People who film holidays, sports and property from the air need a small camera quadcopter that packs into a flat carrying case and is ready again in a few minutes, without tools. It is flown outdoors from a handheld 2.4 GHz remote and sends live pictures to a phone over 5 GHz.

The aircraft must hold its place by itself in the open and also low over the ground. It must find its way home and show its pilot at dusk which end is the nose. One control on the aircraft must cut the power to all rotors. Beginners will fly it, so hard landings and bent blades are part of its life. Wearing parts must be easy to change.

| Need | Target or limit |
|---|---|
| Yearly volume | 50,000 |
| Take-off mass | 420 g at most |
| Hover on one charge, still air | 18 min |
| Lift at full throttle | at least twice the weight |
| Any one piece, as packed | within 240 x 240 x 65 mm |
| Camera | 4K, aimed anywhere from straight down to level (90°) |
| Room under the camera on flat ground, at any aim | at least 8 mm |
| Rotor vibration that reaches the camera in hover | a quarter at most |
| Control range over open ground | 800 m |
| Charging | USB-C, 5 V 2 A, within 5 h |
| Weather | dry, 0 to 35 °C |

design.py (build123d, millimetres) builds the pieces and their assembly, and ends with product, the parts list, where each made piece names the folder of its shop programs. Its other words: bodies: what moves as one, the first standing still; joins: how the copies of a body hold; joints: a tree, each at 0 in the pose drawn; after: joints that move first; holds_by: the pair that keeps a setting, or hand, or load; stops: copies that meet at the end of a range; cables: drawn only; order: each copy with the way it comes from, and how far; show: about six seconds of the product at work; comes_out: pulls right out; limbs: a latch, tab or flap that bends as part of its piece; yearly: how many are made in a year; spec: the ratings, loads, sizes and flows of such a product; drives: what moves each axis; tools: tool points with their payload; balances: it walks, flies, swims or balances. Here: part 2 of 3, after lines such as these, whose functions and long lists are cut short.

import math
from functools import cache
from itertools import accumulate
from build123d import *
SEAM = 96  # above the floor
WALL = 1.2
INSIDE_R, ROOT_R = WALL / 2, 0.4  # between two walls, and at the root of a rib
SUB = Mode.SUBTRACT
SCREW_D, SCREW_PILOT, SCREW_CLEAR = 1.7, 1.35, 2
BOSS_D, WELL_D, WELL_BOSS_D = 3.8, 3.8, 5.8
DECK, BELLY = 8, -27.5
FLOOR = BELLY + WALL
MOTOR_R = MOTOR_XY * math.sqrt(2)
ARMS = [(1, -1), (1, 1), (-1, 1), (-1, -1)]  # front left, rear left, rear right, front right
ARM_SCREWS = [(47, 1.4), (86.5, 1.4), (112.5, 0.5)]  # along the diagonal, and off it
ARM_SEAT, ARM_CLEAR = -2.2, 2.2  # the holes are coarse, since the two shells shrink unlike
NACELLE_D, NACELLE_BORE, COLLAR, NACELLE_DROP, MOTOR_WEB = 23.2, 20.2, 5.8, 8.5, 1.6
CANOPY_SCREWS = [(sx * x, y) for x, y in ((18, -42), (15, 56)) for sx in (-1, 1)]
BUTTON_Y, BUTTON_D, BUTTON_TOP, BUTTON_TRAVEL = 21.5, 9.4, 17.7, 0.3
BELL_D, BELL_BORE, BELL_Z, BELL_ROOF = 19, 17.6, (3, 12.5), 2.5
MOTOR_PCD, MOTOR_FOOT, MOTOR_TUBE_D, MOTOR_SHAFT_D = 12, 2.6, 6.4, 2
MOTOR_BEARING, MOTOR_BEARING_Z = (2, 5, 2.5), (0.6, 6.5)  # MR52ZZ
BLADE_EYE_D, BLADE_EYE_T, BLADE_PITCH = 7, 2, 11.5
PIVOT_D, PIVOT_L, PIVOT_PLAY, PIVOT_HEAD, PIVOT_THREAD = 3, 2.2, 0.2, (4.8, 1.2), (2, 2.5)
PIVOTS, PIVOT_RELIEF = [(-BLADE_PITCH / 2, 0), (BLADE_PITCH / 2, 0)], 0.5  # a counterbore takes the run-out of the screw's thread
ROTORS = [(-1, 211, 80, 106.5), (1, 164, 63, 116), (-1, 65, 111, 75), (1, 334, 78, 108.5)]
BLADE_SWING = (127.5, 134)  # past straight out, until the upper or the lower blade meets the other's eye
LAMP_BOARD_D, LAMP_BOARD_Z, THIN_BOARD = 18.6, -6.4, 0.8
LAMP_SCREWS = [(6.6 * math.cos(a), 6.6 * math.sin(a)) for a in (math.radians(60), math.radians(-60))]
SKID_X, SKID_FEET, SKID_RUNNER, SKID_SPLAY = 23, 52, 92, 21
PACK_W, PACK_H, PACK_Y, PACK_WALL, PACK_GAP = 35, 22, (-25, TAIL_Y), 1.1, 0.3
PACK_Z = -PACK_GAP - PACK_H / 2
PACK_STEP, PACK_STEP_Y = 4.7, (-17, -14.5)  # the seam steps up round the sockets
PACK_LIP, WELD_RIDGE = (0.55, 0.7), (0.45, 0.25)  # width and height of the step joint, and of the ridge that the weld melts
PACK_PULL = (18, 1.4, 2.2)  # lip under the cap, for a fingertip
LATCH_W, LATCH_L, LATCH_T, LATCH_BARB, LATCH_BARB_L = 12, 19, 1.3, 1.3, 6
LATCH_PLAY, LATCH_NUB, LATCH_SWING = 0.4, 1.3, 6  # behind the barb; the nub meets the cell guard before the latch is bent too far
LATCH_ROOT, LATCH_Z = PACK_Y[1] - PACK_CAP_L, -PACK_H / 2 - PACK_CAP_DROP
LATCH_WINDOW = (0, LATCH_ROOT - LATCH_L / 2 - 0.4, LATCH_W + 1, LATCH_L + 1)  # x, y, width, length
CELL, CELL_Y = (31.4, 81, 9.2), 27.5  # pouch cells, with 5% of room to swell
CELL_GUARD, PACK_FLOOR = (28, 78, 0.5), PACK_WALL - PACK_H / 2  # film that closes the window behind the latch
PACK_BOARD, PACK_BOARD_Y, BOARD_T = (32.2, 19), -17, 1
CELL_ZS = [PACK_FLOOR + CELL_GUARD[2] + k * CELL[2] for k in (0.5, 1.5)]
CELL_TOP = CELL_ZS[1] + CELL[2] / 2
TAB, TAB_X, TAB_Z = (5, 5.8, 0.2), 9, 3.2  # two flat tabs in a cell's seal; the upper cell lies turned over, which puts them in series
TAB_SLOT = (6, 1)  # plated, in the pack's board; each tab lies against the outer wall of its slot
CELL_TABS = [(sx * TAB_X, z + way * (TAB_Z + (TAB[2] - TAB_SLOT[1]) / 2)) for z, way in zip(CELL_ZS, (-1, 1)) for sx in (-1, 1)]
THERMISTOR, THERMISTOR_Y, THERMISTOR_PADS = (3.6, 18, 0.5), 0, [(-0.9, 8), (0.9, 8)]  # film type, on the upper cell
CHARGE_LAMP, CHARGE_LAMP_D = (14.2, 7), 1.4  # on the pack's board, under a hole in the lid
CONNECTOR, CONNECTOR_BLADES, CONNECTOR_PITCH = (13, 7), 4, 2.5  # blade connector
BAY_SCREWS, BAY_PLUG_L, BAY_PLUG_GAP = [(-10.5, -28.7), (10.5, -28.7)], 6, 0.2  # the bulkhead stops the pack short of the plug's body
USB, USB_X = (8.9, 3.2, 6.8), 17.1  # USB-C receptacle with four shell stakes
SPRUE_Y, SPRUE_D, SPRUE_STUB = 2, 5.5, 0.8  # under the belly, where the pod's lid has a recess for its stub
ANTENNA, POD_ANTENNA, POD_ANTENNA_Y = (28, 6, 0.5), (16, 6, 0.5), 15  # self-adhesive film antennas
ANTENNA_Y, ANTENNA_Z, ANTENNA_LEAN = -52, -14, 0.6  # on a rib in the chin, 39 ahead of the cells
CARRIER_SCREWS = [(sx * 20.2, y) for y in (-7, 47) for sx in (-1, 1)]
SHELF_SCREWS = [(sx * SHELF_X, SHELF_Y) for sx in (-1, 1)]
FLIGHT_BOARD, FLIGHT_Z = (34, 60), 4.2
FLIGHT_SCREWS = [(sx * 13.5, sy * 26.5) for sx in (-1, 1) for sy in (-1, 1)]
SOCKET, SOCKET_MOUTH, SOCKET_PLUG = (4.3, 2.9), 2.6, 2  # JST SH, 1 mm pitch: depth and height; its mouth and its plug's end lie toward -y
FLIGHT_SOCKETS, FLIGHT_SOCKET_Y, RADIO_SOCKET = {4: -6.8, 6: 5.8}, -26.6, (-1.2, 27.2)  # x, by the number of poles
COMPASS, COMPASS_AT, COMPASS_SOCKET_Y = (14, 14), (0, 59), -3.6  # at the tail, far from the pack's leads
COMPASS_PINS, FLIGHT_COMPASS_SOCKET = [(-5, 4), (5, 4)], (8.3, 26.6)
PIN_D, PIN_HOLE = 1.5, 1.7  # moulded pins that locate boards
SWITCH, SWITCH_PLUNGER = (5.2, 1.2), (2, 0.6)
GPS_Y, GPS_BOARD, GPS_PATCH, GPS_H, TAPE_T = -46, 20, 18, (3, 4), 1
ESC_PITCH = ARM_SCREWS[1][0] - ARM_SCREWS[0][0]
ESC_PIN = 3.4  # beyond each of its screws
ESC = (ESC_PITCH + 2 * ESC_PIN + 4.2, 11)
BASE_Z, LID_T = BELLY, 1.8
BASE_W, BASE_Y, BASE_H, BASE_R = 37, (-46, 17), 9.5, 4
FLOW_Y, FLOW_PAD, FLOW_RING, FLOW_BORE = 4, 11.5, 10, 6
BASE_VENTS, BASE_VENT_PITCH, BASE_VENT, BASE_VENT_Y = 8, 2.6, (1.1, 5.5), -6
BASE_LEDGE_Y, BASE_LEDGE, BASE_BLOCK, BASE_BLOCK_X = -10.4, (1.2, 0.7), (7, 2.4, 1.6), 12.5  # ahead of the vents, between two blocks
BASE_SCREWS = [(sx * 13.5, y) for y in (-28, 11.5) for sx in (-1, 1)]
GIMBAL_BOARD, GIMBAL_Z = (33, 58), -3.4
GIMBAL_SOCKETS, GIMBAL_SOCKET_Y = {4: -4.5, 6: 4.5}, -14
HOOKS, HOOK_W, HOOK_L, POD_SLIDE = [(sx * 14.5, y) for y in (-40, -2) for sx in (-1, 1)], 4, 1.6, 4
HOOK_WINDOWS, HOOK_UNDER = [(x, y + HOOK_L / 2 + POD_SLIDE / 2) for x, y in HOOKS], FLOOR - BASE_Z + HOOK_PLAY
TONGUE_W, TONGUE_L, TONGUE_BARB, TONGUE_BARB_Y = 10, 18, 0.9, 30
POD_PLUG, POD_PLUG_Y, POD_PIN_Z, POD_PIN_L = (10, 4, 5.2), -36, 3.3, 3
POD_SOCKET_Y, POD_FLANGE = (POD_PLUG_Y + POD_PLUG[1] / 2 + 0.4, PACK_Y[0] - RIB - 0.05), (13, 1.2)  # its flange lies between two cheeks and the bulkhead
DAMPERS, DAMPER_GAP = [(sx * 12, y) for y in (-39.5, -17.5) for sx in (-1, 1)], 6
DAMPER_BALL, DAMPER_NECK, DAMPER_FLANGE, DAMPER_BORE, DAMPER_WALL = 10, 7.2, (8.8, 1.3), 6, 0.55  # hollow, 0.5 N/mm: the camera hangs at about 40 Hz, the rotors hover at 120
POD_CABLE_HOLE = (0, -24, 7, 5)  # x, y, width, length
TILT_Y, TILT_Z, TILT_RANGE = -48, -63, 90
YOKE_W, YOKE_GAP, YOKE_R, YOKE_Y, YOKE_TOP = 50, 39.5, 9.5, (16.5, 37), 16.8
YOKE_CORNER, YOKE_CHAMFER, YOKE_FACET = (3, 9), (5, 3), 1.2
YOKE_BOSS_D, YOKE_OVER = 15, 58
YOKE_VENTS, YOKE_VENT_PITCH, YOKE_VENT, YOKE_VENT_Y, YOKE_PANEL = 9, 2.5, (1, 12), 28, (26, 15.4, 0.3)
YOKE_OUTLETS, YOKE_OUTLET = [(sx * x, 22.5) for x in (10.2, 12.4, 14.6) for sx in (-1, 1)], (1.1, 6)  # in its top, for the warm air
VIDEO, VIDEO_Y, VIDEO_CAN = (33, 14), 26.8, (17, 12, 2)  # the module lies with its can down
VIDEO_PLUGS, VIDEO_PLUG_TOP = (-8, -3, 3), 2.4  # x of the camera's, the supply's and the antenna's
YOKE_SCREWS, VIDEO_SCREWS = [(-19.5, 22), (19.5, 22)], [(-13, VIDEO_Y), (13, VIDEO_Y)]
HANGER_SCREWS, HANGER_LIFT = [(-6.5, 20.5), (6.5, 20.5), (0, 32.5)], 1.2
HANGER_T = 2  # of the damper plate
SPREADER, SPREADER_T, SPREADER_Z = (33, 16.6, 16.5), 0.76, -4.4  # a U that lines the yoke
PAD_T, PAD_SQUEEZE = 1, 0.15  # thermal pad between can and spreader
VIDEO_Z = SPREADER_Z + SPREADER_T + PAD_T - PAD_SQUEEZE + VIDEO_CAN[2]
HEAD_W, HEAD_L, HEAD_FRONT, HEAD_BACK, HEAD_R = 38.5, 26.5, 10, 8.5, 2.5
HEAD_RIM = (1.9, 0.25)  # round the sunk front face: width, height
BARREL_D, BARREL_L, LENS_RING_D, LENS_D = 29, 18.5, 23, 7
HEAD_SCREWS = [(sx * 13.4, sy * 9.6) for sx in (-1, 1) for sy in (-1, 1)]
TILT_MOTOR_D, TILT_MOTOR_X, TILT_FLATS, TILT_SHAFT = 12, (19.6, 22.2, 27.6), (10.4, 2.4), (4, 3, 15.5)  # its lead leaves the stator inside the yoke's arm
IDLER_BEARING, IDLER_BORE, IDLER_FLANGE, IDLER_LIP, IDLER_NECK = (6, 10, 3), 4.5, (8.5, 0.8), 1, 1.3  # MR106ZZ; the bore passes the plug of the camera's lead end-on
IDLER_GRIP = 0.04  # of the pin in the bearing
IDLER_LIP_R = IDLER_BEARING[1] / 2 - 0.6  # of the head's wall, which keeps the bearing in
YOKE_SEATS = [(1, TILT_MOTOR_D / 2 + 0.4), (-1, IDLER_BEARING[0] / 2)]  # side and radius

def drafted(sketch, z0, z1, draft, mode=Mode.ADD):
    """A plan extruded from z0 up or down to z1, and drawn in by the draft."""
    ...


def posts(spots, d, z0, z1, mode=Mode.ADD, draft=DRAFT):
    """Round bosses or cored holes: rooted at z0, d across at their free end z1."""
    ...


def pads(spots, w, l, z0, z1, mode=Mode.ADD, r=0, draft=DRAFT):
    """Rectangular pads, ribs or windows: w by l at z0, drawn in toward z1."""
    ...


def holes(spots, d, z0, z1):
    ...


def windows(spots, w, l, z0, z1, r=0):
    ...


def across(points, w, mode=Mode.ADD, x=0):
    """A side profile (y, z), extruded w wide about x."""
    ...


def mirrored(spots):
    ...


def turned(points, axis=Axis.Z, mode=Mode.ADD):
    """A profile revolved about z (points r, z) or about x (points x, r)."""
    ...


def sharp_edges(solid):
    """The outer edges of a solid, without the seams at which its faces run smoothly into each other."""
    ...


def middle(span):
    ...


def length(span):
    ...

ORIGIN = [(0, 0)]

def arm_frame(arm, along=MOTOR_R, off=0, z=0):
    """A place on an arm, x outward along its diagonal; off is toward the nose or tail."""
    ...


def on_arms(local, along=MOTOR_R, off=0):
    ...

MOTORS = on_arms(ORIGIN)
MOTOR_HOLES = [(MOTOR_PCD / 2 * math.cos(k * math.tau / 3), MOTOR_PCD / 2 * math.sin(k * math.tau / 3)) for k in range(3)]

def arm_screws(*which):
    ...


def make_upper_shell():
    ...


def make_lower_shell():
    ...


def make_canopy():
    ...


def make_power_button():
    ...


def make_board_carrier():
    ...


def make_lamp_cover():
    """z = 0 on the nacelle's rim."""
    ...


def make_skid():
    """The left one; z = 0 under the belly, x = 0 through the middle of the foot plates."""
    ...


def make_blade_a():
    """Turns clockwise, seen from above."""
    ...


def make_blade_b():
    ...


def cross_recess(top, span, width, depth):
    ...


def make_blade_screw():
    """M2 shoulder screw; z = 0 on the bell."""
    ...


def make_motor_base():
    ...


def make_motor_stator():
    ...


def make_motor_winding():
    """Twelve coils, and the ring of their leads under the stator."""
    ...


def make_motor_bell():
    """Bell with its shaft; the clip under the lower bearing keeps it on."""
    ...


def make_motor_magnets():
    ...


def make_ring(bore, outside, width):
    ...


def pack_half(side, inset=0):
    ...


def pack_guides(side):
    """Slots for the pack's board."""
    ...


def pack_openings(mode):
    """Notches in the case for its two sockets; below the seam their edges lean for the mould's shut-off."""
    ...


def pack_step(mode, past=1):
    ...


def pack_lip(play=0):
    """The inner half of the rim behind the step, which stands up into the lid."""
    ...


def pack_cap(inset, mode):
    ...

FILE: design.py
def make_pack_lid():
    outside, room, lip = pack_half(1), pack_half(1, PACK_WALL), pack_lip(0.05)
    with BuildPart() as lid:
        add(outside)
        add(room, mode=SUB)
        add(lip, mode=SUB)
        pack_step(SUB)
        pads([(0, PACK_Y[0] + PACK_WALL / 2 + 0.05)], CONNECTOR[0] + 0.4, PACK_WALL - 0.1, PACK_STEP, CONNECTOR[1] / 2 + 0.1)
        pack_guides(1)
        holes([(CHARGE_LAMP[0], PACK_BOARD_Y - BOARD_T - 2.4)], CHARGE_LAMP_D, PACK_H / 2 - 2, PACK_H / 2)
    return lid.part


def make_pack_case():
    outside, room, lip = pack_half(-1), pack_half(-1, PACK_WALL), pack_lip()
    root, bottom, back, tip = LATCH_ROOT, LATCH_Z, LATCH_Z + LATCH_T, LATCH_ROOT - LATCH_L
    with BuildPart() as nose:
        add(pack_half(1))
        pads([(0, middle(PACK_Y))], PACK_W - 2 * PACK_WALL, length(PACK_Y) - 2 * PACK_WALL, 0, PACK_STEP, SUB, r=2.6 - PACK_WALL, draft=-0.6)
        pack_step(Mode.INTERSECT)
    with BuildPart() as case:
        add(outside)
        pack_cap(0, Mode.ADD)
        add(room, mode=SUB)
        pack_cap(PACK_WALL, SUB)
        fillet(case.edges().filter_by_position(Axis.Z, bottom + PACK_WALL - 0.01, bottom + PACK_WALL + 0.01), PACK_WALL / 2)
        add([nose.part, lip])
        pack_openings(SUB)
        pack_guides(-1)
        windows([LATCH_WINDOW[:2]], *LATCH_WINDOW[2:], -PACK_H / 2, 2 - PACK_H / 2)  # the core forms the latch through it
        across([(root + 0.5, bottom), (root + 0.5, back), (tip + 1.6, back), (tip + 1.2, back + LATCH_NUB), (tip + 0.1, back + LATCH_NUB), (tip, bottom), (tip + 1.8, bottom - LATCH_BARB), (tip + LATCH_BARB_L, bottom - LATCH_BARB), (tip + LATCH_BARB_L, bottom)], LATCH_W)
        pads([(0, PACK_Y[1] - PACK_PULL[1] / 2 - 0.4)], *PACK_PULL[:2], bottom, bottom - PACK_PULL[2], r=0.5)
        # Energy directors: on the lip along both sides and the tail, and on the raised rim of the nose
        (w, h), on_lip, sides = WELD_RIDGE, PACK_WALL - PACK_LIP[0] / 2, (PACK_STEP_Y[1] + 1.5, PACK_Y[1] - 2.6)
        pads(mirrored([(PACK_W / 2 - on_lip, middle(sides))]), w, length(sides), PACK_LIP[1], PACK_LIP[1] + h, draft=35)
        pads([(0, PACK_Y[1] - on_lip)], PACK_W - 5.2, w, PACK_LIP[1], PACK_LIP[1] + h, draft=35)
        front = (CONNECTOR[0] / 2 + 1, PACK_W / 2 - 2.6)
        pads(mirrored([(middle(front), PACK_Y[0] + PACK_WALL / 2)]), length(front), w, PACK_STEP, PACK_STEP + h, draft=35)
    return case.part


def make_cell():
    with BuildPart() as cell:
        Box(*CELL)
        fillet(cell.edges().filter_by(Axis.Y), 2)
        with Locations((0, -(CELL[1] + TAB[1]) / 2, -TAB_Z)), GridLocations(2 * TAB_X, 0, 2, 1):
            Box(*TAB)
    return cell.part


def make_cell_guard():
    return make_block(*CELL_GUARD, r=2)


def connector_blades(y0, y1, thickness, height, mode):
    with Locations((0, middle((y0, y1)), 0)), GridLocations(CONNECTOR_PITCH, 0, CONNECTOR_BLADES, 1):
        Box(thickness, y1 - y0, height, mode=mode)


def make_pack_socket():
    back = PACK_BOARD_Y - BOARD_T
    with BuildPart() as socket:
        pads([(0, middle((PACK_Y[0], back)))], CONNECTOR[0], back - PACK_Y[0], -CONNECTOR[1] / 2, CONNECTOR[1] / 2, draft=0)
        connector_blades(PACK_Y[0], PACK_Y[0] + 5.5, 0.7, 4.4, SUB)
        with BuildSketch(Plane((0, PACK_Y[0], 0), (1, 0, 0), (0, 1, 0))):  # funnels
            with GridLocations(CONNECTOR_PITCH, 0, CONNECTOR_BLADES, 1):
                Rectangle(1.9, 5.6)
        extrude(amount=1, taper=32, mode=SUB)
    return socket.part


def make_bay_plug():
    with BuildPart() as plug:
        pads([(0, PACK_Y[0] - BAY_PLUG_GAP - BAY_PLUG_L / 2)], CONNECTOR[0] + 2, BAY_PLUG_L, -CONNECTOR[1] / 2, CONNECTOR[1] / 2, draft=0)
        pads([(0, BAY_SCREWS[0][1])], 2 * BAY_SCREWS[1][0] + 5, 5, 0, WALL, r=2, draft=0)
        holes(BAY_SCREWS, SCREW_CLEAR, 0, WALL)
        connector_blades(PACK_Y[0] - BAY_PLUG_GAP, PACK_Y[0] + 5, 0.6, 4, Mode.ADD)
        chamfer(plug.edges().group_by(Axis.Y)[-1], 0.2)
    return plug.part


def make_usb_socket():
    """Its mouth is at z = 0 and looks up."""
    with BuildPart() as socket:
        pads(ORIGIN, USB[0], USB[1], 0, -USB[2], r=1.2, draft=0)
        windows(ORIGIN, USB[0] - 0.6, USB[1] - 0.6, 0, -6.2, r=1)
        pads(ORIGIN, 6.7, 0.7, -6.3, -1.5, draft=0)
    return socket.part


# ---------------------------------------------------------------- boards, bare
def make_board(size, thickness, screws=(), r=2, pins=(), slots=()):
    with BuildPart() as board:
        with BuildSketch():
            RectangleRounded(*size, r)
            for spots, hole in ((screws, (2.2, 2.2)), (pins, (PIN_HOLE, PIN_HOLE)), (slots, TAB_SLOT)):
                for spot in spots:
                    with Locations(spot):
                        SlotOverall(*hole, mode=SUB) if hole[0] > hole[1] else Circle(hole[0] / 2, mode=SUB)
        extrude(amount=thickness)
    return board.part


ESC_SCREWS, ESC_PINS = mirrored([(ESC_PITCH / 2, 0)]), mirrored([(ESC_PITCH / 2 + ESC_PIN, 0)])
GIMBAL_SCREWS = [(x, y - middle(BASE_Y)) for x, y in BASE_SCREWS]


def make_flight_board():
    return make_board(FLIGHT_BOARD, BOARD_T, FLIGHT_SCREWS)


def make_speed_controller():
    return make_board(ESC, BOARD_T, ESC_SCREWS, pins=ESC_PINS)


def make_pack_board():
    return make_board(PACK_BOARD, BOARD_T, r=1, slots=CELL_TABS)


def make_compass_board():
    return make_board(COMPASS, THIN_BOARD, r=1, pins=COMPASS_PINS)


def make_gimbal_board():
    return make_board(GIMBAL_BOARD, THIN_BOARD, GIMBAL_SCREWS)


def make_lamp_board():
    with BuildPart() as board:
        posts(ORIGIN, LAMP_BOARD_D, 0, THIN_BOARD, draft=0)
        holes(LAMP_SCREWS, 2.2, 0, THIN_BOARD)
    return board.part


def make_block(w, l, h, r=0):
    with BuildPart() as block:
        pads(ORIGIN, w, l, 0, h, r=r, draft=0)
    return block.part


def make_gps_tape():
    return make_block(GPS_PATCH, GPS_PATCH, TAPE_T, r=1)


def make_gps_receiver():
    with BuildPart() as receiver:
        pads(ORIGIN, GPS_PATCH - 1, GPS_PATCH - 1, 0, GPS_H[0] - THIN_BOARD, draft=0)
        pads(ORIGIN, GPS_BOARD, GPS_BOARD, GPS_H[0] - THIN_BOARD, GPS_H[0], r=1, draft=0)
    return receiver.part


def make_gps_patch():
    with BuildPart() as patch:
        pads(ORIGIN, GPS_PATCH, GPS_PATCH, 0, GPS_H[1] - 0.1, r=2, draft=0)
        pads(ORIGIN, GPS_PATCH - 4, GPS_PATCH - 4, 0, GPS_H[1], draft=0)
        posts([(0, 1.5)], 2, 0, GPS_H[1] + 0.4, draft=0)
    return patch.part


def make_socket(poles):
    """Socket and plug as one piece"""
    with BuildPart() as socket:
        pads([(0, SOCKET[0] / 2 - SOCKET_MOUTH)], poles + 2, SOCKET[0], 0, SOCKET[1], draft=0)
        pads([(0, -SOCKET_MOUTH - SOCKET_PLUG / 2)], poles + 1, SOCKET_PLUG, 0.3, SOCKET[1] - 0.3, draft=0)
        pads([(0, 0.4 - SOCKET_MOUTH - SOCKET_PLUG)], poles + 2.8, 0.8, 0.3, SOCKET[1] - 0.3, draft=0)
    return socket.part


def make_switch():
    with BuildPart() as switch:
        pads(ORIGIN, SWITCH[0], SWITCH[0], 0, SWITCH[1], r=0.6, draft=0)
        holes(ORIGIN, SWITCH_PLUNGER[0] + 0.1, SWITCH[1], SWITCH[1] - 0.4 - BUTTON_TRAVEL)
    return switch.part


def make_switch_plunger():
    with BuildPart() as plunger:
        posts(ORIGIN, SWITCH_PLUNGER[0], SWITCH[1] - 0.4, SWITCH[1] + SWITCH_PLUNGER[1], draft=0)
    return plunger.part


# ---------------------------------------------------------------- pod base; z = 0 on top of its lid
def base_body(inset=0):
    with BuildPart() as body:
        pads([(0, middle(BASE_Y))], BASE_W - 2 * inset, length(BASE_Y) - 2 * inset, -LID_T, inset - BASE_H, r=BASE_R - inset)
        fillet(body.edges().group_by(Axis.Z)[0], 1.6 - inset)
    return body.part


def make_pod_base():
    outside, room = base_body(), base_body(WALL)
    with BuildPart() as base:
        add(outside)
        add(room, mode=SUB)
        pads([(0, FLOW_Y)], FLOW_PAD, FLOW_PAD, -BASE_H, -BASE_H - 0.4, r=1)
        posts([(0, FLOW_Y)], FLOW_RING - 0.8, -BASE_H, -BASE_H - 1.3, draft=15)
        holes([(0, FLOW_Y)], FLOW_BORE, -BASE_H - 2, WALL - BASE_H)
        windows([((k - (BASE_VENTS - 1) / 2) * BASE_VENT_PITCH, BASE_VENT_Y) for k in range(BASE_VENTS)], *BASE_VENT, -BASE_H, WALL - BASE_H, r=0.5)
        pads([(0, BASE_LEDGE_Y)], 2 * BASE_BLOCK_X, BASE_LEDGE[0], -BASE_H, -BASE_H - BASE_LEDGE[1])
        pads(mirrored([(BASE_BLOCK_X, BASE_LEDGE_Y)]), *BASE_BLOCK[:2], -BASE_H, -BASE_H - BASE_BLOCK[2], r=0.8, draft=10)
        holes(DAMPERS, DAMPER_NECK, -BASE_H, WALL - BASE_H)
        windows([POD_CABLE_HOLE[:2]], *POD_CABLE_HOLE[2:], -BASE_H, WALL - BASE_H, r=2)
        posts(BASE_SCREWS, BOSS_D, WALL / 2 - BASE_H, GIMBAL_Z)
        holes(BASE_SCREWS, SCREW_PILOT, GIMBAL_Z, WALL - BASE_H)
    return base.part


def make_pod_lid():
    under, boss_end = HOOK_UNDER, GIMBAL_Z + THIN_BOARD
    with BuildPart() as lid:
        pads([(0, middle(BASE_Y))], BASE_W, length(BASE_Y), -LID_T, 0, r=BASE_R)
        pads([(0, BASE_Y[1] + TONGUE_L / 2 - 2)], TONGUE_W, TONGUE_L + 4, -LID_T, 0, r=2)
        windows([(0, SPRUE_Y + POD_SLIDE / 2)], SPRUE_D + 2, SPRUE_D + 2 + POD_SLIDE, 0, -SPRUE_STUB, r=SPRUE_D / 2)
        across([(TONGUE_BARB_Y, 0), (TONGUE_BARB_Y + 3, 0), (TONGUE_BARB_Y + 0.8, TONGUE_BARB), (TONGUE_BARB_Y, TONGUE_BARB)], TONGUE_W - 3)
        windows(HOOK_WINDOWS, HOOK_W + 0.6, POD_SLIDE, -LID_T, 0)  # the core forms the hooks through them
        for x, y in HOOKS:
            back, front = y - HOOK_L / 2, y + HOOK_L / 2
            toe = front + POD_SLIDE - 0.6
            across([(back, 0), (front, 0), (front, under), (toe - 0.8, under), (toe, under + 0.4), (toe, under + WALL), (back, under + WALL)], HOOK_W, x=x)
        windows([(0, POD_PLUG_Y + POD_PIN_L / 2)], POD_PLUG[0] + 0.4, POD_PLUG[1] + POD_PIN_L + 0.4, -LID_T, 0)
        posts(BASE_SCREWS, WELL_BOSS_D, -LID_T, boss_end)
        posts(BASE_SCREWS, WELL_D, 0, boss_end + 1, SUB)
        holes(BASE_SCREWS, SCREW_CLEAR, boss_end, 0)
    return lid.part


def pod_pins(y0, y1, w, taper, mode):
    """Four square pins or holes, w across at y0 and drawn in toward y1."""
    with BuildSketch(Plane((0, y0, POD_PIN_Z), (1, 0, 0), (0, 1, 0))) as row:
        with GridLocations(2, 0, 4, 1):
            Rectangle(w, w)
    extrude(row.sketch, y1 - y0, taper=taper, mode=mode)


def make_pod_plug():
    with BuildPart() as plug:
        pads([(0, POD_PLUG_Y)], *POD_PLUG[:2], GIMBAL_Z + THIN_BOARD, POD_PLUG[2], draft=0)
        tip = POD_PLUG_Y + POD_PLUG[1] / 2 + POD_PIN_L
        pod_pins(POD_PLUG_Y, tip - 0.4, 0.6, 0, Mode.ADD)
        pod_pins(tip - 0.4, tip, 0.6, 25, Mode.ADD)
    return plug.part


def make_pod_socket():
    (mouth, back), floor = POD_SOCKET_Y, FLOOR - BASE_Z
    with BuildPart() as socket:
        pads([(0, middle(POD_SOCKET_Y))], POD_PLUG[0], back - mouth, floor, POD_PLUG[2], draft=0)
        pads([(0, back - POD_FLANGE[1] / 2)], *POD_FLANGE, floor, POD_PLUG[2], draft=0)
        pod_pins(mouth, mouth + POD_PIN_L + 0.5, 0.6, 0, SUB)
        pod_pins(mouth, mouth + 0.7, 1.6, 38, SUB)  # funnels
    return socket.part


def make_flow_camera():
    """z = 0 on the board, from which it hangs."""
    with BuildPart() as camera:
        pads(ORIGIN, 8.5, 8.5, 0, -3.5, draft=0)
        posts(ORIGIN, FLOW_BORE - 0.4, -3.5, -6.4, draft=0)
        posts(ORIGIN, 2, -6.4, -5.9, SUB, draft=50)
    return camera.part


def damper_room():
    """The bore and the ball's hollow; z = 0 at its middle."""
    bore, end, mouth = DAMPER_BORE / 2, DAMPER_GAP / 2 + WALL + DAMPER_FLANGE[1], DAMPER_GAP / 2 - 0.15
    with BuildPart() as room:
        with BuildSketch(Plane.XZ):
            with BuildLine():
                Polyline((bore, mouth), (bore, end), (0, end), (0, -end), (bore, -end), (bore, -mouth))
                ThreePointArc((bore, -mouth), (DAMPER_BALL / 2 - DAMPER_WALL, 0), (bore, mouth))
            make_face()
        revolve()
    return room.part


def make_damper():
    """A hollow ball between two necks; the cones on its flanges lead them through their holes."""
    half, neck, room = DAMPER_GAP / 2, DAMPER_NECK / 2, damper_room()
    flange, shoulder, top = DAMPER_FLANGE[0] / 2, neck + 0.4, half + WALL + DAMPER_FLANGE[1]
    with BuildPart() as damper:
        with BuildSketch(Plane.XZ):
            with BuildLine():
                end = [(shoulder, half), (neck, half), (neck, half + WALL), (flange, half + WALL), (flange, half + WALL + 0.4), (neck - 0.2, top), (0, top)]
                Polyline(*end, *[(r, -z) for r, z in end[::-1]])
                ThreePointArc((shoulder, -half), (DAMPER_BALL / 2, 0), (shoulder, half))
            make_face()
        revolve()
        add(room, mode=SUB)
    return damper.part


# ---------------------------------------------------------------- yoke and head
HANGER_Z = YOKE_TOP + HANGER_LIFT
HANGER_DAMPERS = [(x, y - TILT_Y) for x, y in DAMPERS]
HANGER_HOLE = (POD_CABLE_HOLE[0], POD_CABLE_HOLE[1] - TILT_Y + 2)


def make_damper_plate():
    span = [y for _, y in HANGER_DAMPERS]
    with BuildPart() as plate:
        with BuildSketch():
            with Locations((0, middle((min(span), max(span))) + 1.5)):
                RectangleRounded(27, max(span) - min(span) + 5, 2)
            with Locations(*HANGER_DAMPERS):
                Circle(DAMPER_FLANGE[0] / 2 + 1.5)
        extrude(amount=HANGER_T)
        holes(HANGER_DAMPERS, DAMPER_NECK, 0, HANGER_T)
        holes(HANGER_DAMPERS, DAMPER_FLANGE[0] + 0.4, 0, HANGER_T - WALL)
        holes(HANGER_SCREWS, SCREW_CLEAR, 0, HANGER_T)
        windows([HANGER_HOLE], *POD_CABLE_HOLE[2:], 0, HANGER_T, r=2)
    return plate.part


@cache
def yoke_body(side, inset=0):
    """Half of the U with its two bosses, below (side -1) or above (1) the tilt axis."""
    outer, inner, (front, back), r = YOKE_W / 2 - inset, YOKE_GAP / 2 + inset, (YOKE_Y[0] + inset, YOKE_Y[1] - inset), YOKE_R - inset
    with BuildPart() as body:
        with BuildSketch() as plan:
            half = [(inner, front), (inner, -YOKE_R - 2), (outer, -YOKE_R - 2), (outer, YOKE_Y[1] - YOKE_CORNER[1] - inset / 6), (outer - YOKE_CORNER[0] + inset / 3, back)]
            Polygon(*half, *[(-x, y) for x, y in half[::-1]], align=None)
        drafted(plan.sketch, 0, side * (YOKE_TOP + 1), 0.7)
        with BuildSketch(Plane.YZ) as flank:
            if side < 0:
                knee = YOKE_Y[1] - YOKE_CHAMFER[0] - inset / 4
                Polygon((0, 0), (0, -r), (knee, -r), (knee + 2 * YOKE_CHAMFER[0], 2 * YOKE_CHAMFER[1] - r), (knee + 2 * YOKE_CHAMFER[0], 0), align=None)
            else:
                Polygon((0, 0), (back + 1, 0), (back + 1, YOKE_TOP - inset), (front + 1, YOKE_TOP - inset), (front - 3 + inset * 0.1, r), (0, r), align=None)
            Circle(r)
        extrude(flank.sketch, YOKE_W, both=True, mode=Mode.INTERSECT)
        if side < 0:  # a facet where the bevel meets each rear corner
            for sx in (-1, 1):
                normal = Vector(sx * YOKE_CORNER[1], YOKE_CORNER[0]).normalized() + Vector(0, YOKE_CHAMFER[1], -YOKE_CHAMFER[0]).normalized()
                corner = (sx * (YOKE_W / 2 - YOKE_CORNER[0]), YOKE_Y[1], YOKE_CHAMFER[1] - YOKE_R)
                split(bisect_by=Plane(corner, z_dir=normal).offset(-YOKE_FACET - inset), keep=Keep.BOTTOM)
        if inset == WALL:  # the room's corners are round, but for the blunt ones under the sloping brow
            brow = lambda p: abs(p.X) < inner + 1 and p.Y < front + 0.5 and p.Z > r + 0.1
            fillet([edge for edge in sharp_edges(body.part) if side * edge.center().Z > 0.01 and not brow(edge.center())], INSIDE_R)
        end, boss = YOKE_OVER / 2 - inset, YOKE_BOSS_D / 2 - inset
        for sx in (-1, 1):
            turned([(sx * x, radius) for x, radius in [(outer - 1.5, 0), (outer - 1.5, boss), (end - 1 + inset / 2, boss), (end - 0.25, boss - 0.8 + inset / 2), (end, 0)]], Axis.X)
        split(bisect_by=Plane.XY, keep=Keep.TOP if side > 0 else Keep.BOTTOM)
    return body.part


def yoke_half(side):
    """The shell of one half, with the seats of the tilt motor (+x) and of the idler pin (-x)."""
    add(yoke_body(side))
    add(yoke_body(side, WALL), mode=SUB)
    yoke_seats(SUB)
    flat, r = TILT_FLATS[0] / 2, YOKE_BOSS_D / 2 - WALL / 2
    with BuildSketch(Plane.YZ.offset(TILT_MOTOR_X[2] - TILT_FLATS[1] + 0.1)) as pad:  # bears on the motor's flat
        Circle(r)
        with Locations((0, side * (flat + r / 2))):
            Rectangle(2 * r, r, mode=Mode.INTERSECT)
    extrude(pad.sketch, TILT_FLATS[1] + 0.2)


def yoke_seats(mode, past=0.2):
    for sx, r in YOKE_SEATS:
        turned([(sx * (YOKE_GAP / 2 + x), radius) for x, radius in ((-past, 0), (-past, r), (2, r), (2, 0))], Axis.X, mode)


def make_yoke_bottom():
    with BuildPart() as panel:  # sunk round the vents, and on over the bevel
        with BuildSketch(Plane.XY.offset(-YOKE_R)) as field:
            with Locations((0, YOKE_VENT_Y)):
                Rectangle(*YOKE_PANEL[:2])
            chamfer(field.vertices(), 2)
        extrude(amount=YOKE_CHAMFER[1] + 1)
        add(Pos(0, 0, YOKE_PANEL[2]) * yoke_body(-1), mode=SUB)
    with BuildPart() as yoke:
        yoke_half(-1)
        add(panel.part, mode=SUB)
        windows([((k - (YOKE_VENTS - 1) / 2) * YOKE_VENT_PITCH, YOKE_VENT_Y) for k in range(YOKE_VENTS)], *YOKE_VENT, -YOKE_R, 4 - YOKE_R, r=0.45)
        posts(YOKE_SCREWS, BOSS_D, WALL / 2 - YOKE_R, 0)
        holes(YOKE_SCREWS, SCREW_PILOT, 0, -6)
        posts(VIDEO_SCREWS, BOSS_D, WALL / 2 - YOKE_R, VIDEO_Z)
        pads(VIDEO_SCREWS, WALL, BOSS_D + 5, WALL / 2 - YOKE_R, SPREADER_Z)  # the spreader lies on these ribs
        holes(VIDEO_SCREWS, SCREW_PILOT, VIDEO_Z, WALL - YOKE_R)
    return yoke.part


def make_yoke_top():
    with BuildPart() as yoke:
        yoke_half(1)
        posts(YOKE_SCREWS, WELL_BOSS_D, YOKE_TOP - WALL / 2, 0, draft=0.6)
        posts(YOKE_SCREWS, WELL_D, YOKE_TOP, WALL, SUB, draft=0.6)
        holes(YOKE_SCREWS, SCREW_CLEAR, 0, WALL)
        posts(HANGER_SCREWS, BOSS_D, YOKE_TOP, HANGER_Z)
        posts(HANGER_SCREWS, BOSS_D, YOKE_TOP - WALL, HANGER_Z - 5)
        holes(HANGER_SCREWS, SCREW_PILOT, HANGER_Z, HANGER_Z - 5)
        windows([HANGER_HOLE], *POD_CABLE_HOLE[2:], YOKE_TOP, YOKE_TOP - WALL, r=2)
        windows(YOKE_OUTLETS, *YOKE_OUTLET, YOKE_TOP, YOKE_TOP - WALL, r=0.5)
    return yoke.part


VIDEO_HOLES, SPREADER_HOLE = [(x, 0) for x, _ in VIDEO_SCREWS], BOSS_D + 0.4


def make_heat_spreader():
    """Bent with a radius of one thickness."""
    (w, l, h), t = SPREADER, SPREADER_T
    with BuildPart() as spreader:
        with BuildSketch(Plane.YZ):
            with Locations((0, h)):
                RectangleRounded(l, 2 * h, 2 * t)
                RectangleRounded(l - 2 * t, 2 * (h - t), t, mode=SUB)
        extrude(amount=w / 2, both=True)
        split(bisect_by=Plane.XY.offset(h), keep=Keep.BOTTOM)
        fillet(spreader.edges().filter_by(Axis.Y).group_by(Axis.Z)[-1], 1.5)
        holes(VIDEO_HOLES, SPREADER_HOLE, 0, t)
    return spreader.part

def make_thermal_pad():
    return make_block(*VIDEO_CAN[:2], PAD_T, r=1)


def make_video_module():
    with BuildPart() as module:
        pads(ORIGIN, *VIDEO, 0, THIN_BOARD, r=1.5, draft=0)
        pads(ORIGIN, *VIDEO_CAN[:2], 0, -VIDEO_CAN[2], draft=0)
        for x, l in zip(VIDEO_PLUGS, (10, 6, 2)):
            pads([(x, 0)], 3, l, THIN_BOARD, VIDEO_PLUG_TOP, draft=0)
        holes(VIDEO_HOLES, SCREW_CLEAR, 0, THIN_BOARD)
    return module.part


@cache
def head_body(side, inset=0):
    """The head's front (side -1), with the lens barrel, or its back (1)."""
    depth, barrel = (HEAD_FRONT if side < 0 else HEAD_BACK) - inset, BARREL_D / 2 - inset
    with BuildPart() as body:
        pads(ORIGIN, HEAD_W - 2 * inset, HEAD_L - 2 * inset, 0, side * depth, r=HEAD_R - inset)
        fillet(body.edges().group_by(Axis.Z)[-1 if side > 0 else 0], (1.4 if side < 0 else 2.2) - inset)
        if side < 0:
            front = 2.1 * inset - BARREL_L
            turned([(0, 0), (barrel, 0), (barrel - 0.3, 1.6 - BARREL_L + 1.2 * inset), (barrel - 1.5 + inset / 2, front), (0, front)])
        else:
            turned([(0, 0), (barrel, 0), (barrel - 0.1, 3.5 - inset / 3), (barrel - 2.6, depth - 1), (0, depth - 1)])
    return body.part


def head_half(side):
    """The shell of one half, with the seats of the motor's shaft (+x) and of the idler bearing (-x)."""
    add(head_body(side))
    add(head_body(side, WALL), mode=SUB)
    edge, (_, outside, width), floor = HEAD_W / 2, IDLER_BEARING, side * ((HEAD_FRONT if side < 0 else HEAD_BACK) - 0.9)
    pads([(middle((TILT_SHAFT[2], edge - 0.9)), 0)], edge - 0.9 - TILT_SHAFT[2], TILT_SHAFT[0] + 2.6, floor, 0)
    pads([(-edge + 0.9 + (width + IDLER_LIP + 0.2) / 2, 0)], width + IDLER_LIP + 0.2, outside + 2.1, floor, 0, draft=0.6)
    head_seats(side, SUB)


def head_seats(side, mode, past=0.2):
    edge, r, lip = HEAD_W / 2, IDLER_BEARING[1] / 2, IDLER_LIP_R
    near, far = IDLER_LIP - edge, IDLER_LIP + IDLER_BEARING[2] - edge
    pads([(edge - 2.4, 0)], 5.2, TILT_SHAFT[0] + 0.1, 0, side * TILT_SHAFT[1] / 2, mode, draft=0)
    turned([(-edge - past, 0), (-edge - past, lip), (near, lip), (near, r), (far, r), (far, lip), (far + 2, lip), (far + 2, 0)], Axis.X, mode)


def head_bosses(d, z0, z1):
    """Four bosses, each tied to the wall beside it."""
    web = (HEAD_SCREWS[-1][1], HEAD_L / 2 - 0.9)
    posts(HEAD_SCREWS, d, z0, z1)
    pads([(x, math.copysign(middle(web), y)) for x, y in HEAD_SCREWS], d - 0.1, length(web), z0, z1)


def make_head_front():
    with BuildPart() as head:
        head_half(-1)
        with BuildSketch(Plane.XY.offset(-HEAD_FRONT)):
            RectangleRounded(HEAD_W - 2 * HEAD_RIM[0], HEAD_L - 2 * HEAD_RIM[0], 1)
            Circle(BARREL_D / 2 - 0.1, mode=SUB)
        extrude(amount=HEAD_RIM[1], mode=SUB)
        holes(ORIGIN, LENS_RING_D + 0.2, -BARREL_L, 1.3 - BARREL_L)
        holes(ORIGIN, LENS_RING_D - 3.4, -BARREL_L, 3 - BARREL_L)
        head_bosses(BOSS_D, WALL / 2 - HEAD_FRONT, 0)
        holes(HEAD_SCREWS, SCREW_PILOT, 0, -6)
    return head.part


def make_head_back():
    with BuildPart() as head:
        head_half(1)
        head_bosses(WELL_BOSS_D - 0.2, HEAD_BACK - 0.9, THIN_BOARD)
        posts(HEAD_SCREWS, WELL_D - 0.2, HEAD_BACK, THIN_BOARD + WALL, SUB)
        holes(HEAD_SCREWS, SCREW_CLEAR, 0, THIN_BOARD + WALL)
    return head.part


def make_lens_ring():
    """The black, stepped hood round the lens; z = 0 on its face."""
    r, hole = LENS_RING_D / 2, LENS_D / 2 + 0.2
    steps = [(8.2 - 1.1 * (k // 2) - 0.9 * (k % 2), 0.5 * (k // 2 + 1)) for k in range(8)]
    with BuildPart() as ring:
        turned([(r, 0), (8.4, 0), *steps, (hole, 2.2), (hole, 3.4), (hole + 1.4, 3.4), (9.4, 1.6), (9.5, 1.2), (r, 1.2)])
    return ring.part


def make_camera_module():
    """Sensor board, holder and M8 lens; the board lies on the head's seam."""
    nose = 2.3 - BARREL_L
    with BuildPart() as camera:
        with BuildSketch():
            RectangleRounded(HEAD_W - 4.4, HEAD_L - 4.4, 1.5)
            with Locations((-HEAD_W / 2, 0), (HEAD_W / 2, 0)):
                RectangleRounded(16, IDLER_BEARING[1] + 2.8, 1, mode=SUB)
        extrude(amount=THIN_BOARD)
        holes(HEAD_SCREWS, SCREW_CLEAR, 0, THIN_BOARD)
        pads([(-3, 0)], 3.5, 11, THIN_BOARD, THIN_BOARD + 1.4, draft=0)
        pads(ORIGIN, 13, 13, 0, -5, r=1, draft=0)
        turned([(0, -5), (5, -5), (5, -9), (4, -9), (4, nose + 2.4), (LENS_D / 2, nose + 2.4), (LENS_D / 2, nose), (2.6, nose), (2.4, nose + 0.5), (1.2, nose + 0.1), (0, nose)])
    return camera.part


def make_tilt_stator():
    x0, x1, x2 = TILT_MOTOR_X
    r = TILT_MOTOR_D / 2
    with BuildPart() as stator:
        turned([(x0 + 1, 1), (x0 + 1, r - 1.3), (x1, r - 1.3), (x1, r), (x2, r), (x2, 0), (x2 - 1, 0), (x2 - 1, 1)], Axis.X)
        with Locations(*[(x2, 0, way * (TILT_FLATS[0] / 2 + 1)) for way in (-1, 1)]):
            Box(2 * TILT_FLATS[1], TILT_MOTOR_D, 2, mode=SUB)
    return stator.part


def make_tilt_rotor():
    x0, x1, x2 = TILT_MOTOR_X
    r, (d, flats, end) = TILT_MOTOR_D / 2, TILT_SHAFT
    with BuildPart() as rotor:
        turned([(end - 0.8, 0), (end - 0.8, d / 2), (HEAD_W / 2, d / 2), (HEAD_W / 2, d / 2 + 1), (x0, d / 2 + 1), (x0, r), (x1 - 0.3, r), (x1 - 0.3, r - 1.1), (x0 + 0.8, r - 1.1), (x0 + 0.8, 0.98), (x2 - 1.1, 0.98), (x2 - 1.1, 0)], Axis.X)
        with Locations(*[(middle((end, HEAD_W / 2)), 0, way * (flats / 2 + 1)) for way in (-1, 1)]):
            Box(HEAD_W / 2 - end, d, 2, mode=SUB)
    return rotor.part


IDLER_COLLAR = (YOKE_GAP - HEAD_W) / 2 + IDLER_LIP


def make_idler_pin():
    """Hollow, as the bush of the camera's cable. z = 0 on the shoulder of the bearing, which sits toward +z."""
    r, bore, collar = IDLER_BEARING[0] / 2, IDLER_BORE / 2, IDLER_BEARING[0] / 2 + 0.5
    neck, tip, journal = -IDLER_COLLAR - IDLER_NECK, IDLER_BEARING[2], r + IDLER_GRIP / 2
    with BuildPart() as pin:
        turned([(bore, tip - 0.2), (bore + 0.2, tip), (journal - 0.3, tip), (journal, tip - 0.3), (journal, 0), (collar, 0), (collar, -IDLER_COLLAR), (r, -IDLER_COLLAR), (r, neck), (IDLER_FLANGE[0] / 2, neck), (IDLER_FLANGE[0] / 2, neck - IDLER_FLANGE[1]), (bore, neck - IDLER_FLANGE[1])])
    return pin.part


# ---------------------------------------------------------------- bought screws
def make_screw(d, shank, head_d, head_h, point):
    with BuildPart() as screw:
        tip = [(0.15, -shank), (d / 2, 0.8 * d - shank)] if point else [(d / 2 - 0.25, -shank), (d / 2, 0.25 - shank)]
        turned([(0, -shank), *tip, (d / 2, 0), (head_d / 2, 0), (head_d / 2, 0.55 * head_h), (0.33 * head_d, head_h), (0, head_h)])
        cross_recess(head_h, 0.55 * head_d, 0.45, 0.6 * head_h)
    return screw.part


# ---------------------------------------------------------------- places
AIR = Pos(0, 0, SEAM)
PACK = AIR * Pos(0, 0, PACK_Z)
BASE = AIR * Pos(0, 0, BASE_Z)
TILT = AIR * Pos(0, TILT_Y, TILT_Z)
OVER = Rot(180, 0, 0)
NACELLES = [AIR * arm_frame(arm) for arm in ARMS]
BELLS = [AIR * Pos(*spot) * Rot(0, 0, rotor[1]) for spot, rotor in zip(MOTORS, ROTORS)]
ESCS = [AIR * arm_frame(arm, ARM_SCREWS[0][0] + ESC_PITCH / 2, ARM_SCREWS[0][1], -BOARD_T) for arm in ARMS]
FLIGHT = AIR * Pos(0, 0, FLIGHT_Z)
GIMBAL = BASE * Pos(0, middle(BASE_Y), GIMBAL_Z)
SOCKETS = {poles: [FLIGHT * Pos(FLIGHT_SOCKETS[poles], FLIGHT_SOCKET_Y, BOARD_T), BASE * Pos(GIMBAL_SOCKETS[poles], GIMBAL_SOCKET_Y, GIMBAL_Z) * Rot(0, 180, 0)] for poles in (4, 6)}
COMPASS_BOARD = AIR * Pos(*COMPASS_AT, WALL)
SOCKETS[4] += [FLIGHT * Pos(*FLIGHT_COMPASS_SOCKET, BOARD_T) * Rot(0, 0, 180), COMPASS_BOARD * Pos(0, COMPASS_SOCKET_Y, THIN_BOARD)]
PACK_BOARD_AT = PACK * Pos(0, PACK_BOARD_Y, 0) * Rot(90, 0, 0)
IDLER = TILT * Pos(IDLER_LIP - HEAD_W / 2, 0, 0) * Rot(0, 90, 0)


def pivot(k, lower):
    return BELLS[k] * Rot(0, 0, 180 * lower) * Pos(BLADE_PITCH / 2, 0, BELL_Z[1])


def fold(k, lower):
    """How far a blade stands from straight out."""
    return ROTORS[k][0] * (-ROTORS[k][3] if lower else ROTORS[k][2])


def blades(sense):
    return [pivot(k, lower) * Rot(0, 0, fold(k, lower)) for k in range(4) if ROTORS[k][0] == sense for lower in (0, 1)]


def driven(frame, spots, z, up=False):
    return [frame * Pos(x, y, z) * (OVER if up else Location()) for x, y in spots]


if __name__ == "__main__":
    blade_a, blade_b, blade_screw = make_blade_a(), make_blade_b(), make_blade_screw()
    motor_base, stator, winding, bell, magnets = make_motor_base(), make_motor_stator(), make_motor_winding(), make_motor_bell(), make_motor_magnets()
    motor_bearing = make_ring(MOTOR_BEARING[0] + 0.02, *MOTOR_BEARING[1:])
    skid, lamp_cover, lamp_board, esc, damper, cell = make_skid(), make_lamp_cover(), make_lamp_board(), make_speed_controller(), make_damper(), make_cell()
    tapping, short_tapping, motor_screw = make_screw(SCREW_D, 6, 3.2, 1.4, True), make_screw(SCREW_D, 5, 3.2, 1.4, True), make_screw(2, 4, 4, 1.6, False)
    assembly = Compound(children=[
        AIR * make_lower_shell(),  # Lower shell-1
        AIR * make_upper_shell(),  # Upper shell-1
        AIR * make_canopy(),  # Canopy-1
        AIR * Pos(0, BUTTON_Y) * make_power_button(),  # Power button-1
        AIR * make_board_carrier(),  # Board carrier-1
        FLIGHT * make_flight_board(),  # Flight board-1
        FLIGHT * Pos(0, BUTTON_Y, BOARD_T) * make_switch(),  # Power switch-1
        FLIGHT * Pos(0, BUTTON_Y, BOARD_T) * make_switch_plunger(),  # Switch plunger-1
        *[place * make_socket(4) for place in SOCKETS[4]],  # Four-pole socket
        *[place * make_socket(6) for place in SOCKETS[6]],  # Six-pole socket
        AIR * Pos(0, GPS_Y, WALL) * make_gps_tape(),  # GPS tape-1
        AIR * Pos(0, GPS_Y, WALL + TAPE_T) * make_gps_receiver(),  # GPS receiver-1
        AIR * Pos(0, GPS_Y, WALL + TAPE_T + GPS_H[0]) * make_gps_patch(),  # GPS patch-1
        COMPASS_BOARD * make_compass_board(),  # Compass board-1
        AIR * Pos(0, ANTENNA_Y, ANTENNA_Z) * Rot(ANTENNA_LEAN - 90, 0, 0) * make_block(*ANTENNA),  # Radio antenna-1
        PACK * make_bay_plug(),  # Bay plug-1
        BASE * make_pod_socket(),  # Pod socket-1
        *[place * esc for place in ESCS],  # Speed controller
        *[place * motor_base for place in NACELLES],  # Motor base
        *[place * stator for place in NACELLES],  # Motor stator
        *[place * winding for place in NACELLES],  # Motor winding
        *[place * Pos(0, 0, z) * motor_bearing for place in NACELLES for z in MOTOR_BEARING_Z],  # Motor bearing
        *[place * bell for place in BELLS],  # Motor bell
        *[place * magnets for place in BELLS],  # Motor magnets
        *[place * blade_a for place in blades(-1)],  # Blade A
        *[place * blade_b for place in blades(1)],  # Blade B
        *[pivot(k, lower) * blade_screw for k in range(4) for lower in (0, 1)],  # Blade screw
        *[NACELLES[k] * Pos(0, 0, LAMP_BOARD_Z + THIN_BOARD) * OVER * lamp_board for k in (0, 3)],  # Front lamp board
        *[NACELLES[k] * Pos(0, 0, LAMP_BOARD_Z + THIN_BOARD) * OVER * lamp_board for k in (1, 2)],  # Rear lamp board
        *[place * Pos(0, 0, -NACELLE_DROP) * lamp_cover for place in NACELLES],  # Lamp cover
        *[AIR * Rot(0, 0, turn) * Pos(SKID_X, 0, BELLY) * skid for turn in (0, 180)],  # Skid
        PACK * make_pack_case(),  # Pack case-1
        PACK * make_pack_lid(),  # Pack lid-1
        PACK * Pos(0, CELL_Y, PACK_FLOOR) * make_cell_guard(),  # Cell guard-1
        *[PACK * Pos(0, CELL_Y, z) * Rot(0, turn, 0) * cell for z, turn in zip(CELL_ZS, (0, 180))],  # Cell
        PACK * Pos(0, THERMISTOR_Y, CELL_TOP) * make_block(*THERMISTOR, r=0.5),  # Thermistor-1
        PACK_BOARD_AT * make_pack_board(),  # Pack board-1
        PACK * make_pack_socket(),  # Pack socket-1
        PACK * Pos(USB_X, PACK_BOARD_Y - BOARD_T - USB[1] / 2) * Rot(0, 90, 0) * make_usb_socket(),  # Charging socket-1
        BASE * make_pod_base(),  # Pod base-1
        BASE * make_pod_lid(),  # Pod lid-1
        GIMBAL * make_gimbal_board(),  # Gimbal board-1
        BASE * make_pod_plug(),  # Pod plug-1
        BASE * Pos(0, FLOW_Y, GIMBAL_Z) * make_flow_camera(),  # Flow camera-1
        *[BASE * Pos(x, y, -BASE_H - DAMPER_GAP / 2) * damper for x, y in DAMPERS],  # Damper
        TILT * Pos(0, 0, HANGER_Z) * make_damper_plate(),  # Damper plate-1
        TILT * Pos(0, POD_ANTENNA_Y, HANGER_Z + HANGER_T) * make_block(*POD_ANTENNA),  # Video antenna-1
        TILT * make_yoke_bottom(),  # Yoke bottom-1
        TILT * make_yoke_top(),  # Yoke top-1
        TILT * Pos(0, VIDEO_Y, SPREADER_Z) * make_heat_spreader(),  # Heat spreader-1
        TILT * Pos(0, VIDEO_Y, SPREADER_Z + SPREADER_T) * make_thermal_pad(),  # Thermal pad-1
        TILT * Pos(0, VIDEO_Y, VIDEO_Z) * make_video_module(),  # Video module-1
        TILT * make_tilt_stator(),  # Tilt stator-1
        TILT * make_tilt_rotor(),  # Tilt rotor-1
        IDLER * make_idler_pin(),  # Idler pin-1
        IDLER * make_ring(IDLER_BEARING[0], IDLER_BEARING[0] + 1.5, IDLER_BEARING[2]),  # Idler inner ring-1
        IDLER * make_ring(IDLER_BEARING[0] + 1.6, *IDLER_BEARING[1:]),  # Idler outer ring-1
        TILT * make_head_front(),  # Head front-1
        TILT * make_head_back(),  # Head back-1
        TILT * Pos(0, 0, 0.1 - BARREL_L) * make_lens_ring(),  # Lens ring-1
        TILT * make_camera_module(),  # Camera module-1
        *[place * motor_screw for nacelle in NACELLES for place in driven(nacelle, MOTOR_HOLES, -MOTOR_WEB, True)],  # Motor screw
        *[place * tapping for place in driven(AIR, arm_screws(0, 1, 2), ARM_SEAT, True)],  # Shell screw
        *[place * tapping for place in driven(AIR, CANOPY_SCREWS, DECK - WALL, True)],  # Canopy screw
        *[place * tapping for place in driven(AIR, on_arms(LAMP_SCREWS), LAMP_BOARD_Z - WALL, True)],  # Lamp screw
        *[place * tapping for place in driven(AIR, CARRIER_SCREWS + SHELF_SCREWS, WALL)],  # Carrier screw
        *[place * tapping for place in driven(PACK, BAY_SCREWS, WALL)],  # Bay screw
        *[place * short_tapping for place in driven(FLIGHT, FLIGHT_SCREWS, BOARD_T)],  # Board screw
        *[place * tapping for place in driven(BASE, BASE_SCREWS, GIMBAL_Z + THIN_BOARD + 1)],  # Base screw
        *[place * tapping for place in driven(TILT, YOKE_SCREWS, WALL)],  # Yoke screw
        *[place * tapping for place in driven(TILT, HANGER_SCREWS, HANGER_Z + HANGER_T)],  # Plate screw
        *[place * tapping for place in driven(TILT, VIDEO_SCREWS, VIDEO_Z + THIN_BOARD)],  # Video screw
        *[place * tapping for place in driven(TILT, HEAD_SCREWS, THIN_BOARD + WALL)],  # Head screw
    ])


# ---------------------------------------------------------------- the product
def point(frame, *local):
    return [round(v, 2) for v in (frame * Pos(*local)).position]


def copies(name, *numbers):
    return [f"{name}-{n}" for n in numbers]


def first(name, count):
    return copies(name, *range(1, count + 1))


def blade(k, lower):
    return f"Blade {'A' if ROTORS[k][0] < 0 else 'B'}-{2 * (k // 2) + lower + 1}"


def rotor(k):
    return f"{('front left', 'rear left', 'rear right', 'front right')[k]} rotor"


def hinge(k, lower):
    return f"blade {k + 1}{'ab'[lower]}"


def swing(k, lower):
    """From the fold until the blade meets its partner on the far side."""
    return -math.copysign(ROTORS[k][2 + lower] + BLADE_SWING[lower], fold(k, lower))


def motor(k):
    return [f"Motor {part}-{k + 1}" for part in ("base", "stator", "winding", "bell", "magnets")] + copies("Motor bearing", 2 * k + 1, 2 * k + 2)


def put(what, way=(0, 0, 1), travel=20):
    return {"put": [what] if isinstance(what, str) else what, "from": list(way), "travel": travel}


def moulded(folder, finish, material="ABS"):
    return {"folder": folder, "material": material, "finish": finish}


def bought(name, finish, grams, **more):
    return {"bought": name, "finish": finish, "grams": grams, **more}


def tapped(spots, z0, z1):
    return [{"male": False, "d": 2, "pitch": 0.4, "from": [x, y, z0], "to": [x, y, z1]} for x, y in spots]


def wire(d, colour, frame, points, body="frame"):
    """A lead through points of a frame; a point may name another body as its fourth value."""
    spots = [Vector(*point(frame, *p[:3])) for p in points]
    runs = [(b - a).normalized() for a, b in zip(spots, spots[1:])]
    ways = [a + b for a, b in zip(runs[:1] + runs, runs + runs[-1:])]
    return {"d": d, "finish": f"{colour} rubber", "through": [[p[3] if len(p) > 3 else body, list(spot), [round(v, 3) for v in way.normalized()]] for p, spot, way in zip(points, spots, ways)]}


# Solder holes of the boards, in their own coordinates
ESC_PADS = {"plus": (-15, 3.2), "minus": (-15, -3.2), "signal": (-17.8, -4.1), "phases": [(15.8, -2.9), (15, 0), (15.8, 2.9)], "lamp": [(18, -4.1), (18, 4.1)]}
LAMP_PADS = [(-7.2, -1), (-7.2, 1)]
FLIGHT_PADS = {"battery": [(0, -16.8), (0, -21.1)], "arm": [(15, 20.5), (15, 17.5), (15, 14.8)]}


def plug_end(poles, k, frame):
    """Where the lead leaves the plug on the flight board (k 0, 2), the gimbal board (1) or the compass board (3), in a frame."""
    return tuple((frame.inverse() * SOCKETS[poles][k] * Pos(0, -SOCKET_MOUTH - SOCKET_PLUG, SOCKET[1] / 2)).position)


def arm_wires(k):
    sx, sy = ARMS[k]
    esc, wires, top = ESCS[k], [], FLIGHT_Z + BOARD_T
    to_esc = lambda frame, *p: tuple((esc.inverse() * frame * Pos(*p)).position)
    boss, lateral = ESC_PITCH / 2, ARM_SCREWS[2][1] * sx * sy
    outer = ARM_SCREWS[2][0] - MOTOR_R
    for (x, y), side, end, colour in zip(ESC_PADS["phases"], (-3.1, 2.8, 4.1), (-1.8, 0, 1.8), ("red", "yellow", "black")):
        way = [(x, y, BOARD_T), (boss, side, 2.6), (boss + 12, side - sx * sy * 0.4, 2.2)]
        wires.append(wire(1.1, colour, esc, way + [to_esc(NACELLES[k], *p) for p in ((outer, side + lateral, 1), (-11.5, end, 1.4), (-8.8, end, 1.6), (-5.7, end, MOTOR_FOOT + 0.3))]))
    for (x, y), (lx, ly), colour in zip(ESC_PADS["lamp"], LAMP_PADS, ("white", "blue")):
        side = math.copysign(3.8, y)
        way = [(outer, side + lateral, -1.4), (-14, ly * 1.6, -0.1), (-10, ly * 0.6, 0.7), (-7.6, ly * 0.6, -1.2), (lx, ly, LAMP_BOARD_Z + THIN_BOARD)]
        wires.append(wire(0.7, colour, esc, [(x, y, 0), (boss + 4, side * 1.05, -1.4), *(to_esc(NACELLES[k], *p) for p in way)]))
    leads = [("plus", 1.3, "red"), ("minus", 1.3, "black"), ("signal", 0.7, "white")]
    for (name, d, colour), (px, py) in zip(leads, FLIGHT_PADS["arm"]):
        x, y = ESC_PADS[name]
        way = [(x, y, BOARD_T), (-boss - 1, y * 1.1, 2.2 if d < 1 else 3.4)]
        wires.append(wire(d, colour, esc, way + [to_esc(AIR, sx * (px + dx), sy * (py + dy), z) for dx, dy, z in ((8.5, 4.6, 3.6), (2.4, 0.6, top + d / 2), (0, 0, top + d / 4))]))
    return wires


GREY, SILVER, BLACK = "#5b6269 plastic", "#c9c6c2 paint", "#202124 plastic"
UP, DOWN = (0, 0, 1), (0, 0, -1)
OUTRUNNER = "brushless outrunner motor 1505 2200 kV 7.4 V 6 A, 12N14P, on two MR52ZZ bearings"
TILT_MOTOR = "brushless gimbal motor 12 mm 7.4 V 0.6 A with Hall angle sensor"
GPS = "GPS module 3.3 V 40 mA with 18 mm patch antenna"
TACTILE = "tactile switch 5.2 x 5.2, 12 V 50 mA, sprung by its own dome"
SCREWS = {"Shell": 6, "Canopy": 6, "Lamp": 6, "Carrier": 6, "Bay": 6, "Board": 5, "Base": 6, "Yoke": 6, "Plate": 6, "Video": 6, "Head": 6}
BLADES = [(k, lower) for k in range(4) for lower in (0, 1)]
ROTOR_TURNS = 5

product = {
    "name": "WISE-X camera quadcopter",
    "yearly": 50000,
    "balances": True,
    "pieces": {
        "Lower shell": moulded("lower_shell", GREY),
        "Upper shell": moulded("upper_shell", GREY),
        "Canopy": moulded("canopy", GREY),
        "Power button": moulded("power_button", GREY),
        "Board carrier": moulded("board_carrier", BLACK),
        "Lamp cover": moulded("lamp_cover", "clear", "PC"),
        "Skid": moulded("skid", GREY),
        "Blade A": moulded("blade_a", "#343538 plastic", "PA6-GF30"),
        "Blade B": moulded("blade_b", "#343538 plastic", "PA6-GF30"),
        "Pack case": moulded("pack_case", GREY, "ABS V0"),
        "Pack lid": moulded("pack_lid", GREY, "ABS V0"),
        "Pod base": moulded("pod_base", BLACK),
        "Pod lid": moulded("pod_lid", BLACK),
        "Damper": moulded("damper", "black rubber", "silicone"),
        "Damper plate": moulded("damper_plate", BLACK),
        "Yoke bottom": moulded("yoke_bottom", SILVER),
        "Yoke top": moulded("yoke_top", SILVER),
        "Head front": moulded("head_front", SILVER),
        "Head back": moulded("head_back", SILVER),
        "Lens ring": moulded("lens_ring", BLACK),
        "Blade screw": {"folder": "blade_screw", "material": "cold-heading steel C10C", "finish": "nickel", "threads": [{"male": True, "d": 2, "pitch": 0.4, "from": [0, 0, 0], "to": [0, 0, -PIVOT_THREAD[1]]}]},
        "Idler pin": {"folder": "idler_pin", "material": "acetal (POM)", "finish": BLACK},
        "Heat spreader": {"folder": "heat_spreader", "material": "aluminium 5052-H32", "finish": "black anodised aluminium"},
        "Thermal pad": {"folder": "thermal_pad", "material": "silicone", "finish": "grey rubber"},
        "Cell guard": {"folder": "cell_guard", "material": "PC", "finish": BLACK},
        "GPS tape": {"folder": "gps_tape", "material": "foam", "finish": "black foam"},
        **{name: {"folder": name.lower().replace(" ", "_"), "material": "FR4", "finish": "green plastic"} for name in ("Flight board", "Speed controller", "Front lamp board", "Rear lamp board", "Pack board", "Gimbal board", "Compass board")},
        "Motor base": bought(OUTRUNNER, "aluminium", 0.9, material="aluminium", threads=tapped(MOTOR_HOLES, 0, MOTOR_FOOT)),
        "Motor stator": bought(OUTRUNNER, "blackened steel", 3.4, material="steel"),
        "Motor winding": bought(OUTRUNNER, "copper", 2.8, material="copper"),
        "Motor bearing": bought(OUTRUNNER, "steel", 0.2, material="steel"),
        "Motor bell": bought(OUTRUNNER, "#dccdb0 paint", 4.6, material="steel", threads=tapped(PIVOTS, BELL_Z[1] - PIVOT_RELIEF, BELL_Z[1] - BELL_ROOF)),
        "Motor magnets": bought(OUTRUNNER, "nickel", 1.7, material="steel"),
        "Tilt stator": bought(TILT_MOTOR, "black paint", 2.6),
        "Tilt rotor": bought(TILT_MOTOR, "steel", 1.6),
        "Idler inner ring": bought("ball bearing MR106ZZ 6 x 10 x 3", "steel", 0.3, material="steel"),
        "Idler outer ring": bought("ball bearing MR106ZZ 6 x 10 x 3", "steel", 0.4, material="steel"),
        "Cell": bought("lithium polymer pouch cell 3.7 V 2500 mAh 15C", "aluminium", 52),
        "Thermistor": bought("film thermistor NTC 100k on leads", "#b9772c plastic", 0.05),
        "Pack socket": bought("keyed blade battery socket, 4 poles, 25 A", BLACK, 1.2),
        "Bay plug": bought("keyed blade battery plug, 4 poles, 25 A", BLACK, 1.5),
        "Charging socket": bought("USB-C socket 5 V 2 A", "nickel", 0.6),
        "Pod plug": bought("pin plug, 4 poles, 2 mm pitch, 2 A", BLACK, 0.5),
        "Pod socket": bought("pin socket, 4 poles, 2 mm pitch, 2 A", BLACK, 0.4),
        **{f"{name}-pole socket": bought(f"JST SH socket with its plug, {poles} poles, 1 A", "#e8e2d0 plastic", 0.04 * poles) for name, poles in (("Four", 4), ("Six", 6))},
        "Power switch": bought(TACTILE, "nickel", 0.1),
        "Switch plunger": bought(TACTILE, "brass", 0.02),
        "GPS receiver": bought(GPS, "nickel", 2),
        "GPS patch": bought(GPS, "#d8c9b0 plastic", 5.5),
        "Radio antenna": bought("film antenna 2.4 GHz", BLACK, 0.3),
        "Video antenna": bought("film antenna 5 GHz", BLACK, 0.2),
        "Video module": bought("Wi-Fi video module 5 GHz, 3.3 V 1 W", "nickel", 3),
